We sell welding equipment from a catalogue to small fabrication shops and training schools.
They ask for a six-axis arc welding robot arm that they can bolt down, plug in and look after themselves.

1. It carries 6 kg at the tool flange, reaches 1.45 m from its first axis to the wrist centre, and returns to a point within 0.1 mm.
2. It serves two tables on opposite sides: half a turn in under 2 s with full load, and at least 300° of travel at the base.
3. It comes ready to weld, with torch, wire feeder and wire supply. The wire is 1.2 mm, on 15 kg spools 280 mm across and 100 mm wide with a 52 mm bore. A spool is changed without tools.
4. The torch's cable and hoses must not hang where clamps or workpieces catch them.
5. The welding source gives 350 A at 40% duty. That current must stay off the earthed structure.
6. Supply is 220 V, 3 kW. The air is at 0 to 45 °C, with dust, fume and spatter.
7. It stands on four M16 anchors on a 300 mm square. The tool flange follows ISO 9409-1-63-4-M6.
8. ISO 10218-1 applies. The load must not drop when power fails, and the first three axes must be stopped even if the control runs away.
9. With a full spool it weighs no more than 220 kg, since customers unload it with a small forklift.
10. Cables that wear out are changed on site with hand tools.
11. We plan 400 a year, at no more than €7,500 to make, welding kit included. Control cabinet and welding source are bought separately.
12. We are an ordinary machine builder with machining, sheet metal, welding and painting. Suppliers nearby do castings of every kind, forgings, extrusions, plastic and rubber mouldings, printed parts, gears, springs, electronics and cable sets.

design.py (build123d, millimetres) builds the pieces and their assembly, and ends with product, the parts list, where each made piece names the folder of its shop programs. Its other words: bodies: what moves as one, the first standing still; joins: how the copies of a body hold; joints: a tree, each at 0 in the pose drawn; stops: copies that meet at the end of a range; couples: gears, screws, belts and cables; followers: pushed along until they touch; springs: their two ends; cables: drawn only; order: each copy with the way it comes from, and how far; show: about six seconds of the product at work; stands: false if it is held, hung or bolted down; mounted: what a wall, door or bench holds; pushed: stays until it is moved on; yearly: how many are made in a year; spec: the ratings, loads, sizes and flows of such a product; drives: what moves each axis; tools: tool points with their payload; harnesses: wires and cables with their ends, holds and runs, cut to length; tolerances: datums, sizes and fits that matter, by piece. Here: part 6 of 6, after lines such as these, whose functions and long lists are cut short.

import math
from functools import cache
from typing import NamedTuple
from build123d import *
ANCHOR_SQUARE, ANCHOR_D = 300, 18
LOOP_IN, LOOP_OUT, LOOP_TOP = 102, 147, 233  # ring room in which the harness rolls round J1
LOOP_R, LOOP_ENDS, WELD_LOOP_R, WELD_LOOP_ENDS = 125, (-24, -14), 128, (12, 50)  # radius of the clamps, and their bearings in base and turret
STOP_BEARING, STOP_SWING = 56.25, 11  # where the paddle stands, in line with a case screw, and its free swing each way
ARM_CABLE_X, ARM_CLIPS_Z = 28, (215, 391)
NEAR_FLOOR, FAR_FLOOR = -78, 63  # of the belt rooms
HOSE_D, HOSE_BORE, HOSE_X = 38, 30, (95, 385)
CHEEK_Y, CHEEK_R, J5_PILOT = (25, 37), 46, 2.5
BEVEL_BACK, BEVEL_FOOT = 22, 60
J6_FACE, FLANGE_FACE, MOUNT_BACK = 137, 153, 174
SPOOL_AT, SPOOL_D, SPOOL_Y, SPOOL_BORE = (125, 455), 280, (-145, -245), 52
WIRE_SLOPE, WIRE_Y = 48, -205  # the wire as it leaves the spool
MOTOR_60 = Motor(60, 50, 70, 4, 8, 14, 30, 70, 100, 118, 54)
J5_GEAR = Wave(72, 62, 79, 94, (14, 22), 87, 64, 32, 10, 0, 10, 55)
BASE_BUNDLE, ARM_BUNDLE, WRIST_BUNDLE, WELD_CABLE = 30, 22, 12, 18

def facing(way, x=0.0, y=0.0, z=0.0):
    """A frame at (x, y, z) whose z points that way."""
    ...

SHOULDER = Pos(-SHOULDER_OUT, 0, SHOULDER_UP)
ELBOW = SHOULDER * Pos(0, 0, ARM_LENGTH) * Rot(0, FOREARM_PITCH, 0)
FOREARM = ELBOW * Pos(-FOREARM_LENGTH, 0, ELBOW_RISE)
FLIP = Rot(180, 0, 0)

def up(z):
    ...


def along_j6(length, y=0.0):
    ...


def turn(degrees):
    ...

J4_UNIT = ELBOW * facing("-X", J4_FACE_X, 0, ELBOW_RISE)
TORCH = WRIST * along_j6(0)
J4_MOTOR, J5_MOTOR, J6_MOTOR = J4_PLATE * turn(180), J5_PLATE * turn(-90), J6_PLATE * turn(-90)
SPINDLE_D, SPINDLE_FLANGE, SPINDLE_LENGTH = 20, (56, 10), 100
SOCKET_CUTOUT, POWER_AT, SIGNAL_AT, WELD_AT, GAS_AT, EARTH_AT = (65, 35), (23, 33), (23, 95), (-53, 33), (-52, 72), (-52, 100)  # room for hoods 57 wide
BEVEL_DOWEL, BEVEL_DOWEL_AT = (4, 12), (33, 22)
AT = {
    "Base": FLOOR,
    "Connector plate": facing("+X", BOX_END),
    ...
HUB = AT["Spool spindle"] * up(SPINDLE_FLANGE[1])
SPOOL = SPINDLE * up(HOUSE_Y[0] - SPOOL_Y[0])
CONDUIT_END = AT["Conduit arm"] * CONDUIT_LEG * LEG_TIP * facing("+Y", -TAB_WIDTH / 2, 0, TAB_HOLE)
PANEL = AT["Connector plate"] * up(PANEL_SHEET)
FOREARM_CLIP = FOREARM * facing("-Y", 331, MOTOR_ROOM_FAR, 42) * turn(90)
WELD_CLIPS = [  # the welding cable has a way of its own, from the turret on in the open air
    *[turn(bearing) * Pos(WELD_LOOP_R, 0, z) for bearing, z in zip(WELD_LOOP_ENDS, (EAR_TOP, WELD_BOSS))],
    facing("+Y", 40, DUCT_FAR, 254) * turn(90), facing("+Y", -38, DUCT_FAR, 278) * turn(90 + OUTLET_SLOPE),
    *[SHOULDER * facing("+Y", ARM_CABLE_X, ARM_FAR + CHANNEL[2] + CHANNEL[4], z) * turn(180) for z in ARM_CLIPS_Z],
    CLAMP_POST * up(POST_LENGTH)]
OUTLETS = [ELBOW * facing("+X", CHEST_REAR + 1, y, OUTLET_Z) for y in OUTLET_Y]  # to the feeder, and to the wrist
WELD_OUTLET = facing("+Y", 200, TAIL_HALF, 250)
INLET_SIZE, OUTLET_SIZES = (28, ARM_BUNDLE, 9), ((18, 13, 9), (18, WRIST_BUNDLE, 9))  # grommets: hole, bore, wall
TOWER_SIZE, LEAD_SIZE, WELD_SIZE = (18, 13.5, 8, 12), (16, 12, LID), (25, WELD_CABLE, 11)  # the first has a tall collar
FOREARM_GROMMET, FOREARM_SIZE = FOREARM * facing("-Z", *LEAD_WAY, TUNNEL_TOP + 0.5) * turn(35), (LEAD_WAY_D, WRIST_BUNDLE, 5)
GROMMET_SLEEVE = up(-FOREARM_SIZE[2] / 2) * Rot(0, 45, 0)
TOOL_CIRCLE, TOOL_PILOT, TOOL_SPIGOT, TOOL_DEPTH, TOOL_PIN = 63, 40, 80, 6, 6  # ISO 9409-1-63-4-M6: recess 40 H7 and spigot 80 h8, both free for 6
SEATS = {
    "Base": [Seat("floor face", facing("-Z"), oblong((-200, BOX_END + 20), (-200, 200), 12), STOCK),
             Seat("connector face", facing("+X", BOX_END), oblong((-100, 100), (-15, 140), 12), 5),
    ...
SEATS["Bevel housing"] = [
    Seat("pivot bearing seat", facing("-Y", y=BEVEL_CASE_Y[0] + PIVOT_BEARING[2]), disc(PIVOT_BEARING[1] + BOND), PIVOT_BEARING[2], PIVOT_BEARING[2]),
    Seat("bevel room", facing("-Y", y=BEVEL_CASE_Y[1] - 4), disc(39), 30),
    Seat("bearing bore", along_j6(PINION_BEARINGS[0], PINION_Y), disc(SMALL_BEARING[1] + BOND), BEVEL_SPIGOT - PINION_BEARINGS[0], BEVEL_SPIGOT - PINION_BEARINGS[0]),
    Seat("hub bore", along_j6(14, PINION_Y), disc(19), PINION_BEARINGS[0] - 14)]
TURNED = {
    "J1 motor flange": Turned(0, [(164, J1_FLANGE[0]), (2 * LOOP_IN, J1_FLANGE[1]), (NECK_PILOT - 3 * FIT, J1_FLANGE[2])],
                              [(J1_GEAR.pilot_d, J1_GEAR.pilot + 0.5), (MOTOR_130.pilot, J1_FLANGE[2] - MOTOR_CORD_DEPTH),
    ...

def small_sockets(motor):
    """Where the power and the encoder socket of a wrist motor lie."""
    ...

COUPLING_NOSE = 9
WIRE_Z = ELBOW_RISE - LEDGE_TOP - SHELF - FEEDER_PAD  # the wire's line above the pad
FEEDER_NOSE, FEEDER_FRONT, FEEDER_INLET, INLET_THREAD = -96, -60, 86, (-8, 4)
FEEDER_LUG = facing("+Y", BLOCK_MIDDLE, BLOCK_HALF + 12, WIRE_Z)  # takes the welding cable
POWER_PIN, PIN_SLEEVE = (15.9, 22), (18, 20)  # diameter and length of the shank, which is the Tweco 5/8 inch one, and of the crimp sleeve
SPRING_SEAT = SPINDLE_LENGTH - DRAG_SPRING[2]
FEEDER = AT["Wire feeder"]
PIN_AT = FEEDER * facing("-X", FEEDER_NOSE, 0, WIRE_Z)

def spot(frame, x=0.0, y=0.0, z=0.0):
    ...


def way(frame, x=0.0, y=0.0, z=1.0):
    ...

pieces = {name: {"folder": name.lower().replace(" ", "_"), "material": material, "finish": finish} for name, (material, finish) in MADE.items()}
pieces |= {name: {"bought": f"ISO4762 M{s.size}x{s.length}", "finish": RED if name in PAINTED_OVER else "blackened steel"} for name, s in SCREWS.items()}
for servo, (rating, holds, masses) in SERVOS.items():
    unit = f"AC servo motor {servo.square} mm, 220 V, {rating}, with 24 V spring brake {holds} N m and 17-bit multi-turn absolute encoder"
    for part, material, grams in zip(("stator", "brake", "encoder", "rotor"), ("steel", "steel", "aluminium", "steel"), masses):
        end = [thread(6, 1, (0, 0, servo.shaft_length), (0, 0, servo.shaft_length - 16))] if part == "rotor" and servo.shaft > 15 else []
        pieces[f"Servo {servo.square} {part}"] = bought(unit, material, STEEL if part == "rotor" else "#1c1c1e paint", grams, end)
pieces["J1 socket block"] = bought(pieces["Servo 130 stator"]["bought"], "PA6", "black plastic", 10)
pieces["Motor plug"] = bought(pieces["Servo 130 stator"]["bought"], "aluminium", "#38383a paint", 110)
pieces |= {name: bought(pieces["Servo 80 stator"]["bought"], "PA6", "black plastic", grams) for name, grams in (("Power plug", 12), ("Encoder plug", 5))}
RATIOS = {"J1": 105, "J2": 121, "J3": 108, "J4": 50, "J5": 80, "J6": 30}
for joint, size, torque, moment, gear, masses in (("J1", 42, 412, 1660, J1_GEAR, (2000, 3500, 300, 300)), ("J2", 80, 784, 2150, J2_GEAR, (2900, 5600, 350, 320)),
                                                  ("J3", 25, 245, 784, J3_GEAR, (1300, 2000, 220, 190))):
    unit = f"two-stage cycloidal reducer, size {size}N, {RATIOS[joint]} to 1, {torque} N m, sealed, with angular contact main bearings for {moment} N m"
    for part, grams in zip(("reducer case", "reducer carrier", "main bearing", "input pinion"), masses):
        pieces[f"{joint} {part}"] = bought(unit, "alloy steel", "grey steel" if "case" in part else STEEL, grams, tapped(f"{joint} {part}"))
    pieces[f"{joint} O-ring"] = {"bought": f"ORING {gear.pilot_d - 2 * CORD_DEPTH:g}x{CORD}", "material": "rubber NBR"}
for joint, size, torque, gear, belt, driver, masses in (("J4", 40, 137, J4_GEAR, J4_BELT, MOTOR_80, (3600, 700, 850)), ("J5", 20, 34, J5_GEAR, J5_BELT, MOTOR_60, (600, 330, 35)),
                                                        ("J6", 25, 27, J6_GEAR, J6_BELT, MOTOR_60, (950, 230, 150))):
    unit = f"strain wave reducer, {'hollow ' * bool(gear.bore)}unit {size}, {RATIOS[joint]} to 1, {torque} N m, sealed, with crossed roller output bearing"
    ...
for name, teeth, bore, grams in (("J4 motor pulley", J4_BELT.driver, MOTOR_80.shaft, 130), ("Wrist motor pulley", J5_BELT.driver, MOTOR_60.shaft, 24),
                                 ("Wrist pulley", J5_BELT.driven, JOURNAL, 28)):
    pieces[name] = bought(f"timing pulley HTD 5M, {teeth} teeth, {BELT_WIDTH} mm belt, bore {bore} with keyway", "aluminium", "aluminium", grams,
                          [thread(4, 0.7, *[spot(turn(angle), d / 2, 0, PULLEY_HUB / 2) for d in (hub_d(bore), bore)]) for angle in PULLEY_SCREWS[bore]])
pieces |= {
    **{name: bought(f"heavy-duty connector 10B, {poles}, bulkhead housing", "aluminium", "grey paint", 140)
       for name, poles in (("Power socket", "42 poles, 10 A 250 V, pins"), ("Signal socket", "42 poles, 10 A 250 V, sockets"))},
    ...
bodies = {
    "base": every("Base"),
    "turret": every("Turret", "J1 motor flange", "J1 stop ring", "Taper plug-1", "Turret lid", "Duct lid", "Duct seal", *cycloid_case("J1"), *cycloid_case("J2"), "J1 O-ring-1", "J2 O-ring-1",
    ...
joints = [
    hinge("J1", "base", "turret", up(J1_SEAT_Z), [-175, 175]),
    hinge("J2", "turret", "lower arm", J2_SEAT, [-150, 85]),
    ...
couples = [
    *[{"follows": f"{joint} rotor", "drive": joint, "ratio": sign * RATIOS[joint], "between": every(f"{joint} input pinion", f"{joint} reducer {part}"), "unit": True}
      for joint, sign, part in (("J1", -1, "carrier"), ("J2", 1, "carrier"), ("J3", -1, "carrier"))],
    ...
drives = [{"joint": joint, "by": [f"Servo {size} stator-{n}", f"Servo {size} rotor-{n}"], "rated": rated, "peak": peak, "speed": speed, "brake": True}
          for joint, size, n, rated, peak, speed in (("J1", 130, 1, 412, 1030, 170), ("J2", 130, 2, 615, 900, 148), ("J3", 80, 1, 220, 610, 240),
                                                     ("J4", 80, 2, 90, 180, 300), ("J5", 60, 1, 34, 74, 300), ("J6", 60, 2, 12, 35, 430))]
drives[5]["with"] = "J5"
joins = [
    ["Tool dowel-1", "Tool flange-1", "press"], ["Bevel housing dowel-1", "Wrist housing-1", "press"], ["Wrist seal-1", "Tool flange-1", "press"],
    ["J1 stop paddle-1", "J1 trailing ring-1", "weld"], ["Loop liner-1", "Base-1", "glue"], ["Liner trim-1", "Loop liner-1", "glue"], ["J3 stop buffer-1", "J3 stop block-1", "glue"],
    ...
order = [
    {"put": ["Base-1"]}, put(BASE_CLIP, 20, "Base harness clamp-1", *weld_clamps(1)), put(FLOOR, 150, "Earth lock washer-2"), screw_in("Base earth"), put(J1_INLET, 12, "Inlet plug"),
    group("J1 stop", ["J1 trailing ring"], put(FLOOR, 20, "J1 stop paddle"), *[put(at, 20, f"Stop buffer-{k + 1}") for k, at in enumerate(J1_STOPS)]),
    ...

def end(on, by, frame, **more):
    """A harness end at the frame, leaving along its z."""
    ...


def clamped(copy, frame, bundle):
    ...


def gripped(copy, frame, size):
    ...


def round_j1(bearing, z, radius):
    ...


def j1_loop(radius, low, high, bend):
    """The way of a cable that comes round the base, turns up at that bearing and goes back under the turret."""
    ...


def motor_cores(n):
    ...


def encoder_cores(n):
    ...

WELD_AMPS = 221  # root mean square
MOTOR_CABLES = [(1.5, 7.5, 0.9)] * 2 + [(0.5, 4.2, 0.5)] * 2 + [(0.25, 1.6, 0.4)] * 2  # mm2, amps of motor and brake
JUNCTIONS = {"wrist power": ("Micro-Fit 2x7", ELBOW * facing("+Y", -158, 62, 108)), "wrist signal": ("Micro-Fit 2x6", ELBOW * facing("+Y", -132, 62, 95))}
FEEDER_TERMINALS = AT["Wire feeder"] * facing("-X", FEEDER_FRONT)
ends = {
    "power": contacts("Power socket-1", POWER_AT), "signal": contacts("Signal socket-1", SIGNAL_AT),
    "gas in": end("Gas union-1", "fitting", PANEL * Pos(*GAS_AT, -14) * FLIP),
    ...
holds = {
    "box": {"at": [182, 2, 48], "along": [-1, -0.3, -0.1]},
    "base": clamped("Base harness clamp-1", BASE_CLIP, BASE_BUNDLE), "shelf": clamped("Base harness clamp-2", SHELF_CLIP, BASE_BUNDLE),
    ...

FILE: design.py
runs = [  # where a drive moves them, the cables lie loose side by side, so that each bends on its own; round J1 a polyester braid takes the rub
    ["power", 124, "box"], ["gas in", 136, "box"], ["signal", 136, "box"], ["power", 135, [262, -10, 66], "earth"],
    ["power", 125, [262, 12, 24], "base earth"], {"via": ["signal", 95, "trunk"], "cover": "braid"},
    *[[f"board {n}", length, "box"] for n, length in enumerate((175, 170, 170, 170, 175, 180), 1)],
    ["box", 93, "base"],
    {"via": ["base", 690, *j1_loop(LOOP_R, 38, 208, -116), "shelf"], "cover": "braid"},
    ["shelf", 250, [132, 35, 222], [108, 80, 252], [68, 60, 278], "motor 1"], ["shelf", 190, [130, 24, 238], [120, 14, 272], "encoder 1"],
    ["shelf", 480, round_j1(22, 240, 112), [62, 58, 272], [-35, 58, 276], [-60, 20, 276], [-56, -62, 274], [-42, -102, 256], "tower"],
    ["tower", 335, [-75, -108, 500], "motor 2"], ["tower", 325, [-72, -180, 480], "encoder 2"],
    {"via": ["shelf", 238, round_j1(20, 232, 124), round_j1(50, 260, 128), "duct"], "cover": "ties"}, ["duct", 88, "shoulder"],
    ["shoulder", 415, spot(SHOULDER, 15, 145, 10), "arm foot"],
    {"via": ["arm foot", ARM_CLIPS_Z[1] - ARM_CLIPS_Z[0], "arm head"], "cover": "ties"},
    ["arm head", 405, spot(ELBOW, 25, 152, -50), spot(ELBOW, 5, 152, 60), "inlet"],
    ["inlet", 255, spot(ELBOW, -138, 85, 136), spot(ELBOW, -130, 15, 112), spot(ELBOW, -80, -36, 104), "lid 4"],
    ["inlet", 280, spot(ELBOW, -140, 85, 120), spot(ELBOW, -140, 10, 92), spot(ELBOW, -68, -34, 76), "lid 3"],
    ["lid 4", 125, spot(ELBOW, -92, -118, 132), "motor 4"], ["lid 4", 185, spot(ELBOW, -115, -118, 112), "encoder 4"],
    ["lid 3", 80, "motor 3"], ["lid 3", 145, spot(ELBOW, -56, -145, 66), "encoder 3"],
    ["inlet", 235, spot(ELBOW, -118, 80, 100), spot(ELBOW, -102, 2, 100), "outlet"],
    ["outlet", 110, "gas out"], ["outlet", 96, "feeder"], ["inlet", 115, "wrist power"], ["inlet", 94, "wrist signal"],
]
cables = [
    *[{"kind": f"6x{MOTOR_CABLES[n - 1][0]} screened robot cable 600 V", "from": "power", "to": to, **({"d": 9.6} if n < 3 else {}),
       "cores": [*[[net, str(6 * n - 5 + k), str(first + k), colour + " 0.5 mm2" * (n < 3 and "BRAKE" in net), amps] for k, (net, colour, amps) in enumerate(motor_cores(n))], ["SCREEN", str(36 + n), str(drain), "drain", 0]]}
      for n, to, first, drain in [*[(n, f"motor {n}", 1, 7) for n in range(1, 5)], (5, "wrist power", 1, 13), (6, "wrist power", 7, 14)]],
    *[{"kind": "5x0.14 screened robot cable, data pair twisted", "from": f"board {n}", "to": to,
       "cores": [[net, str(k + 1), str(first + k), colour, amps] for k, (net, colour, amps) in enumerate(encoder_cores(n))]}
      for n, to, first in [*[(n, f"encoder {n}", 1) for n in range(1, 5)], (5, "wrist signal", 1), (6, "wrist signal", 7)]],
    {"kind": "6x0.5 robot cable", "from": "signal", "to": "feeder",
     "cores": [[net, str(37 + k), str(k + 1), colour, amps] for k, (net, colour, amps) in enumerate((
         ("FEED+", "red", 2.5), ("FEED-", "black", 2.5), ("GAS+", "brown", 0.3), ("GAS-", "blue", 0.3), ("CRASH1", "white", 0.02), ("CRASH2", "grey", 0.02)))]},
    {"kind": "black PU hose 6x4", "d": 6, "from": "gas in", "to": "gas out"},
]
wires = [["PE", "power.PE1", "earth.1", "1.5 mm2 green-yellow"], ["PE", "power.PE2", "base earth.1", "1.5 mm2 green-yellow"],
         ["SCREEN", "signal.PE1", "trunk.25", "AWG24 grey"],  # the drain of the copper braid round these twisted pairs:
         *[[net, f"signal.{6 * n - 5 + k}", f"trunk.{4 * n - 3 + k}", f"AWG26 {colour}", amps] for n in range(1, 7)
           for k, (net, colour, amps) in enumerate(encoder_cores(n)[core] for core in (1, 0, 3, 2))]]

wrist_ends = {
    **{name: end("Elbow housing-1", by, at * FLIP, mates=f"Arm.{name}", fitted_in_place=True) for name, (by, at) in JUNCTIONS.items()},
    # Each motor is plugged when it is in place: J5 through the window of J6, which comes later, and J6 through the service window.
    **{f"{what} {n}": end(f"Servo 60 {part}-{n - 4}", by, at * socket * up(2), exit=leaves, after=f"J{n} plate screw-1", keyed="numbered sleeves")
       for n, at, leaves in ((5, J5_MOTOR, [0, 1, 0]), (6, J6_MOTOR, [0, 1, 0]))
       for what, part, by, socket in zip(("motor", "encoder"), ("brake", "encoder"), ("Micro-Fit 2x4", "DF11 2x3"), small_sockets(MOTOR_60))},
}
wrist_holds = {"outlet": gripped("Wrist lead grommet-1", OUTLETS[1], OUTLET_SIZES[1]), "forearm": clamped("Forearm harness clamp-1", FOREARM_CLIP, WRIST_BUNDLE),
               "floor": {"by": "Forearm grommet-1", "at": spot(FOREARM_GROMMET * GROMMET_SLEEVE), "along": way(FOREARM_GROMMET * GROMMET_SLEEVE)}}
wrist_runs = [  # through J4 the four cables lie in a polyester braid, beside the torch's hose package
    ["wrist power", 155, "outlet"], ["wrist signal", 125, "outlet"],
    {"via": ["outlet", 428, spot(ELBOW, 24, 12, 146), spot(ELBOW, -25, 11, 188), spot(ELBOW, -130, 18, 200), spot(FOREARM, 450, 14, 11), "floor"], "cover": "braid"},
    ["floor", 90, spot(FOREARM, 374, 39, 44), "forearm"],
    ["forearm", 92, spot(FOREARM, 303, 14, 52), "motor 5"], ["forearm", 112, spot(FOREARM, 303, 10, 40), "encoder 5"],
    ["forearm", 205, spot(FOREARM, 300, 42, 64), spot(FOREARM, 335, 44, 88), spot(FOREARM, 384, 36, 72), "motor 6"],
    ["forearm", 205, spot(FOREARM, 302, 42, 62), spot(FOREARM, 345, 44, 80), "encoder 6"],
]
wrist_cables = [cable for n, first in ((5, 1), (6, 7)) for cable in (  # each motor and each encoder has a screen of its own, from plug to plug
    {"kind": "6x0.25 PTFE screened robot cable 600 V", "from": "wrist power", "to": f"motor {n}",
     "cores": [*[[net, str(first + k), str(k + 1), colour, amps] for k, (net, colour, amps) in enumerate(motor_cores(n))], ["SCREEN", str(n + 8), "7", "drain", 0]]},
    {"kind": "5x0.14 PTFE screened robot cable 600 V, data pair twisted", "from": "wrist signal", "to": f"encoder {n}",
     "cores": [[net, str(first + k), str(k + 1), colour, amps] for k, (net, colour, amps) in enumerate(encoder_cores(n))]})]

WELD_HOLDS = {"base": "Liner trim-1", "shelf": "J1 carrier screw-1", "duct": "Welding cable clamp-3", "shoulder": "Welding cable clamp-4",
              "arm foot": "Cable cover screw-1", "arm head": "Cable cover screw-1", "elbow": "Inlet coupling-1"}  # and the step after which each is closed
harnesses = [
    {"name": "Arm", "after": "Liner trim-1", "ends": ends, "holds": holds, "runs": runs, "wires": wires, "cables": cables},
    {"name": "Wrist", "after": "Forearm grommet-1", "ends": wrist_ends, "holds": wrist_holds, "runs": wrist_runs, "cables": wrist_cables},
    {"name": "Welding", "after": "Liner trim-1",
     "ends": {"socket": end("Welding socket-1", "screw", PANEL * Pos(*WELD_AT, -14) * FLIP, amps=400, mm2=70),
              "feeder": end("Torch block-1", "screw", FEEDER * FEEDER_LUG, amps=400, mm2=70, after="Inlet coupling-1")},
     "holds": {"tail": gripped("Welding cable grommet-1", WELD_OUTLET, WELD_SIZE) | {"after": "Welding cable grommet-1"},
               **{name: clamped(f"Welding cable clamp-{k + 1}", at, WELD_CABLE) | {"after": step} for k, ((name, step), at) in enumerate(zip(WELD_HOLDS.items(), WELD_CLIPS))}},
     "runs": [{"via": ["socket", 235, [220, -58, 48], [160, -38, 86], "base", 775, *j1_loop(LOOP_OUT - 11, 88, 222, 148), "shelf", 227, [128, 36, 208], [168, 0, 224], "tail",
                       250, [165, 135, 252], "duct", 84, "shoulder", 432, spot(SHOULDER, 10, 195, 10), "arm foot", ARM_CLIPS_Z[1] - ARM_CLIPS_Z[0], "arm head",
                       415, spot(ELBOW, 60, 210, 40), "elbow", 104, spot(ELBOW, 38, 90, 188), "feeder"], "cover": "braid"}],
     # Four fine cables in a polyester braid take the bends that one of 70 mm2 would not; at each end they are crimped into one 70 mm2 ferrule.
     "wires": [["WELD", "socket.1", "feeder.1", "16 mm2 silicone flex black", WELD_AMPS / 4] for _ in range(4)]},
    # Six fine conductors, the gas hose, the wire's liner and the collision switch's leads lie loose in a braid, so that each bends and twists on its own.
    {"name": "Torch", "after": "Power pin screw-1",
     "ends": {"pin": end("Power pin-1", "lead", PIN_AT * up(PIN_SLEEVE[1]), pitch=3),
              "switch": end("Feeder terminal box-1", "Micro-Fit 2", FEEDER_TERMINALS * Pos(4, 35)),
              "torch": end("Collision mount-1", "lead", TORCH * up(MOUNT_BACK + 8) * FLIP, pitch=3)},
     "holds": {"breakout": {"at": spot(PIN_AT, z=PIN_SLEEVE[1] + 20), "along": way(PIN_AT)}},
     "runs": [["pin", 20, "breakout"], ["switch", 125, spot(FEEDER, FEEDER_NOSE - 22, -14, 60), "breakout"],
              {"via": ["breakout", 847, spot(FOREARM, HOSE_X[1]), spot(FOREARM, HOSE_X[0], 0, 22), spot(TORCH, z=BEVEL_FOOT), "torch"], "cover": "braid"}],
     "wires": [*[["WELD", "pin.1", "torch.1", "10 mm2 PTFE flex black", WELD_AMPS / 6] for _ in range(6)],
               ["CRASH1", "switch.1", "torch.2", "0.25 mm2 PTFE flex white", 0.02], ["CRASH2", "switch.2", "torch.3", "0.25 mm2 PTFE flex grey", 0.02]],
     "cables": [{"kind": "PTFE gas hose 4x3", "d": 4, "from": "pin", "to": "torch"}, {"kind": "PTFE hose 4.5x2, liner for 1.2 mm wire", "d": 4.5, "from": "pin", "to": "torch"}]},
]

CONDUIT_KNEES = Vector(340, -231, 600), Vector(128, -25, 1166)  # the conduit runs straight between them
CONDUIT_RUN = [[body, list(knee), list((CONDUIT_KNEES[1] - CONDUIT_KNEES[0]).normalized())] for body, knee in zip(("turret", "elbow"), CONDUIT_KNEES)]
SEAM = [(-24, -11.3, -10.7, 17.5, -23.5, -34), (-12.5, -5, -17.7, 10, -26.7, -18.6), (0, -2.8, -20, 0, -28, 0),
        (12.5, -5, -17.7, -10, -26.7, 18.6), (24, -11.3, -10.7, -17.5, -23.5, 34)]


def pose(*angles):
    return dict(zip(RATIOS, angles))


# The bores that set the line of J5 and the centres of the J6 gears are placed within a zone of this diameter.
PLACED = {"Wrist housing": {"J6 pilot": 0.04, "spigot seat": 0.04, "J5 pilot": 0.04}, "Bevel housing": {"pivot bearing seat": 0.04, "bearing bore": 0.03},
          "Forearm": {"sleeve bore": 0.05, "J5 pilot": 0.05}, "Elbow housing": {"J4 pilot": 0.05, "J4 bearing seat": 0.05}}
tolerances = {name: {"general": "ISO 2768-mK",
                     "features": [{"at": spot(seat.at, z=seat.lead / 2), "d": 2 * seat.circles[0][2], "size": seat.grade,
                                   **({"position": PLACED[name][seat.what]} if seat.what in PLACED.get(name, ()) else {})} for seat in seats if seat.lead]}
              for name, seats in SEATS.items()}
for name in ("Wrist housing", "Bevel housing"):  # the faces on which they meet
    tolerances[name]["features"].append({"at": spot(along_j6(BEVEL_FOOT), BEVEL_DOWEL_AT[0], -BEVEL_DOWEL_AT[1]), "place": 0.02})
for frame in (facing("-Y", 40, NEAR_FLOOR, 15), facing("+Y", 46, CHEEK_Y[1] + J5_GEAR.flange[0])):  # the fork's two seats, whose distance the pivot shim takes up
    tolerances["Forearm"]["features"].append({"at": spot(frame), "place": 0.05})
# The fits of the turned pieces, on the sizes as drawn: the grade of each step outside, and of each step inside.
FITS = {"J1 motor flange": ({2: "h7"}, {0: "H7", 1: "H7"}), "J4 input shaft": ({2: "h6", 3: "h7"}, {0: "H7"}), "J4 pulley": ({}, {0: "H7"}),
        "Pivot sleeve": ({0: "h6", 2: "h6"}, {0: "H7"}), "J6 input shaft": ({0: "h6", 2: "h6"}, {}), "J6 pinion shaft": ({0: "h6"}, {}), "J6 wheel": ({}, {0: "H7"}),
        "Tool flange": ({1: "h8"}, {0: "H7", 1: "H7"}), "Torch adapter": ({0: "h9"}, {}), "Wrist liner": ({1: "h9", 2: "h11"}, {}), "Spool spindle": ({1: "h9"}, {}),
        "Bearing spacer": ({0: "h11"}, {}), "Guard tube": ({0: "h9"}, {})}
for name, grades in FITS.items():
    shape = TURNED[name]
    tolerances[name] = {"general": "ISO 2768-mK", "features": [{"at": [0, 0, (steps[k][1] + (steps[k - 1][1] if k else shape.start)) / 2], "d": steps[k][0], "size": grade}
                                                               for steps, side in zip((shape.outside, shape.inside), grades) for k, grade in side.items()]}
tolerances["together"] = [["Wrist housing", "Bevel housing"]]

product = {
    "name": "Six-axis arc welding robot arm",
    "yearly": 400,
    "pieces": pieces, "bodies": bodies, "joins": joins, "joints": joints, "couples": couples, "drives": drives, "order": order, "harnesses": harnesses,
    "followers": [{"joint": "J1 stop", "between": ["J1 stop paddle-1", "J1 stop ring-1"], "pushed": True}],
    "stops": [{"joint": "J1 stop", "at": side * STOP_SWING, "between": [f"Stop buffer-{n}", "Base-1"]} for n, side in ((1, 1), (2, -1))],
    "springs": [{"copy": "Drag spring-1", "from": ["turret", spot(HUB, z=SPINDLE_LENGTH)], "to": ["spool", spot(HUB, z=SPRING_SEAT)]}],
    "tolerances": tolerances,
    "tools": [{"on": "Tool flange-1", "at": spot(TORCH, z=FLANGE_FACE), "payload_kg": 6}],
    # The wire's conduit is telescopic. Its sleeve, 0.85 m long, is coupled to the feeder, and slides on a liner of 0.7 m that is coupled to the conduit arm:
    # at full reach, 1.4 m, they still overlap by 0.15 m. The sleeve's mouth is drawn where it rests
    "cables": [
        {"d": 8, "finish": "black plastic", "through": [["turret", spot(CONDUIT_END, z=COUPLING_NOSE + 3), way(CONDUIT_END)], *CONDUIT_RUN,
                                                        *[["elbow", spot(AT["Wire feeder"], FEEDER_INLET + out, 0, WIRE_Z), way(J4_UNIT)] for out in (45, 0)]]},
        {"d": 5, "finish": "white plastic", "through": [["turret", spot(CONDUIT_END, z=COUPLING_NOSE), way(CONDUIT_END)], *CONDUIT_RUN]},
        {"d": 1.2, "finish": "copper", "through": [["turret", spot(SPOOL * turn(WIRE_SLOPE), 0, 4 - SPOOL_D / 2, SPOOL_Y[0] - WIRE_Y)], ["turret", spot(CONDUIT_END, z=-14)]]}],
    "show": [
        {"move": pose(*SEAM[0]), "seconds": 1},
        *[{"move": pose(*angles) | {"spool": 100 * k}, "seconds": 0.7, "steady": True} for k, angles in enumerate(SEAM[1:], 1)],
        {"move": pose(40, 16, -5, -40, -50, 190), "seconds": 1.2},
        {"move": pose(0, 0, 0, 0, 0, 0), "seconds": 1}],
    "stands": False, "mounted": ["Base-1"],
    "spec": {"grams": 192000, "volts": 220, "watts": 3000, "ambient": 45, "celsius": [0, 45], "mates": [["Tool flange-1", f"PCD {TOOL_CIRCLE}"], ["Base-1", f"holes {ANCHOR_SQUARE}"]]},
}
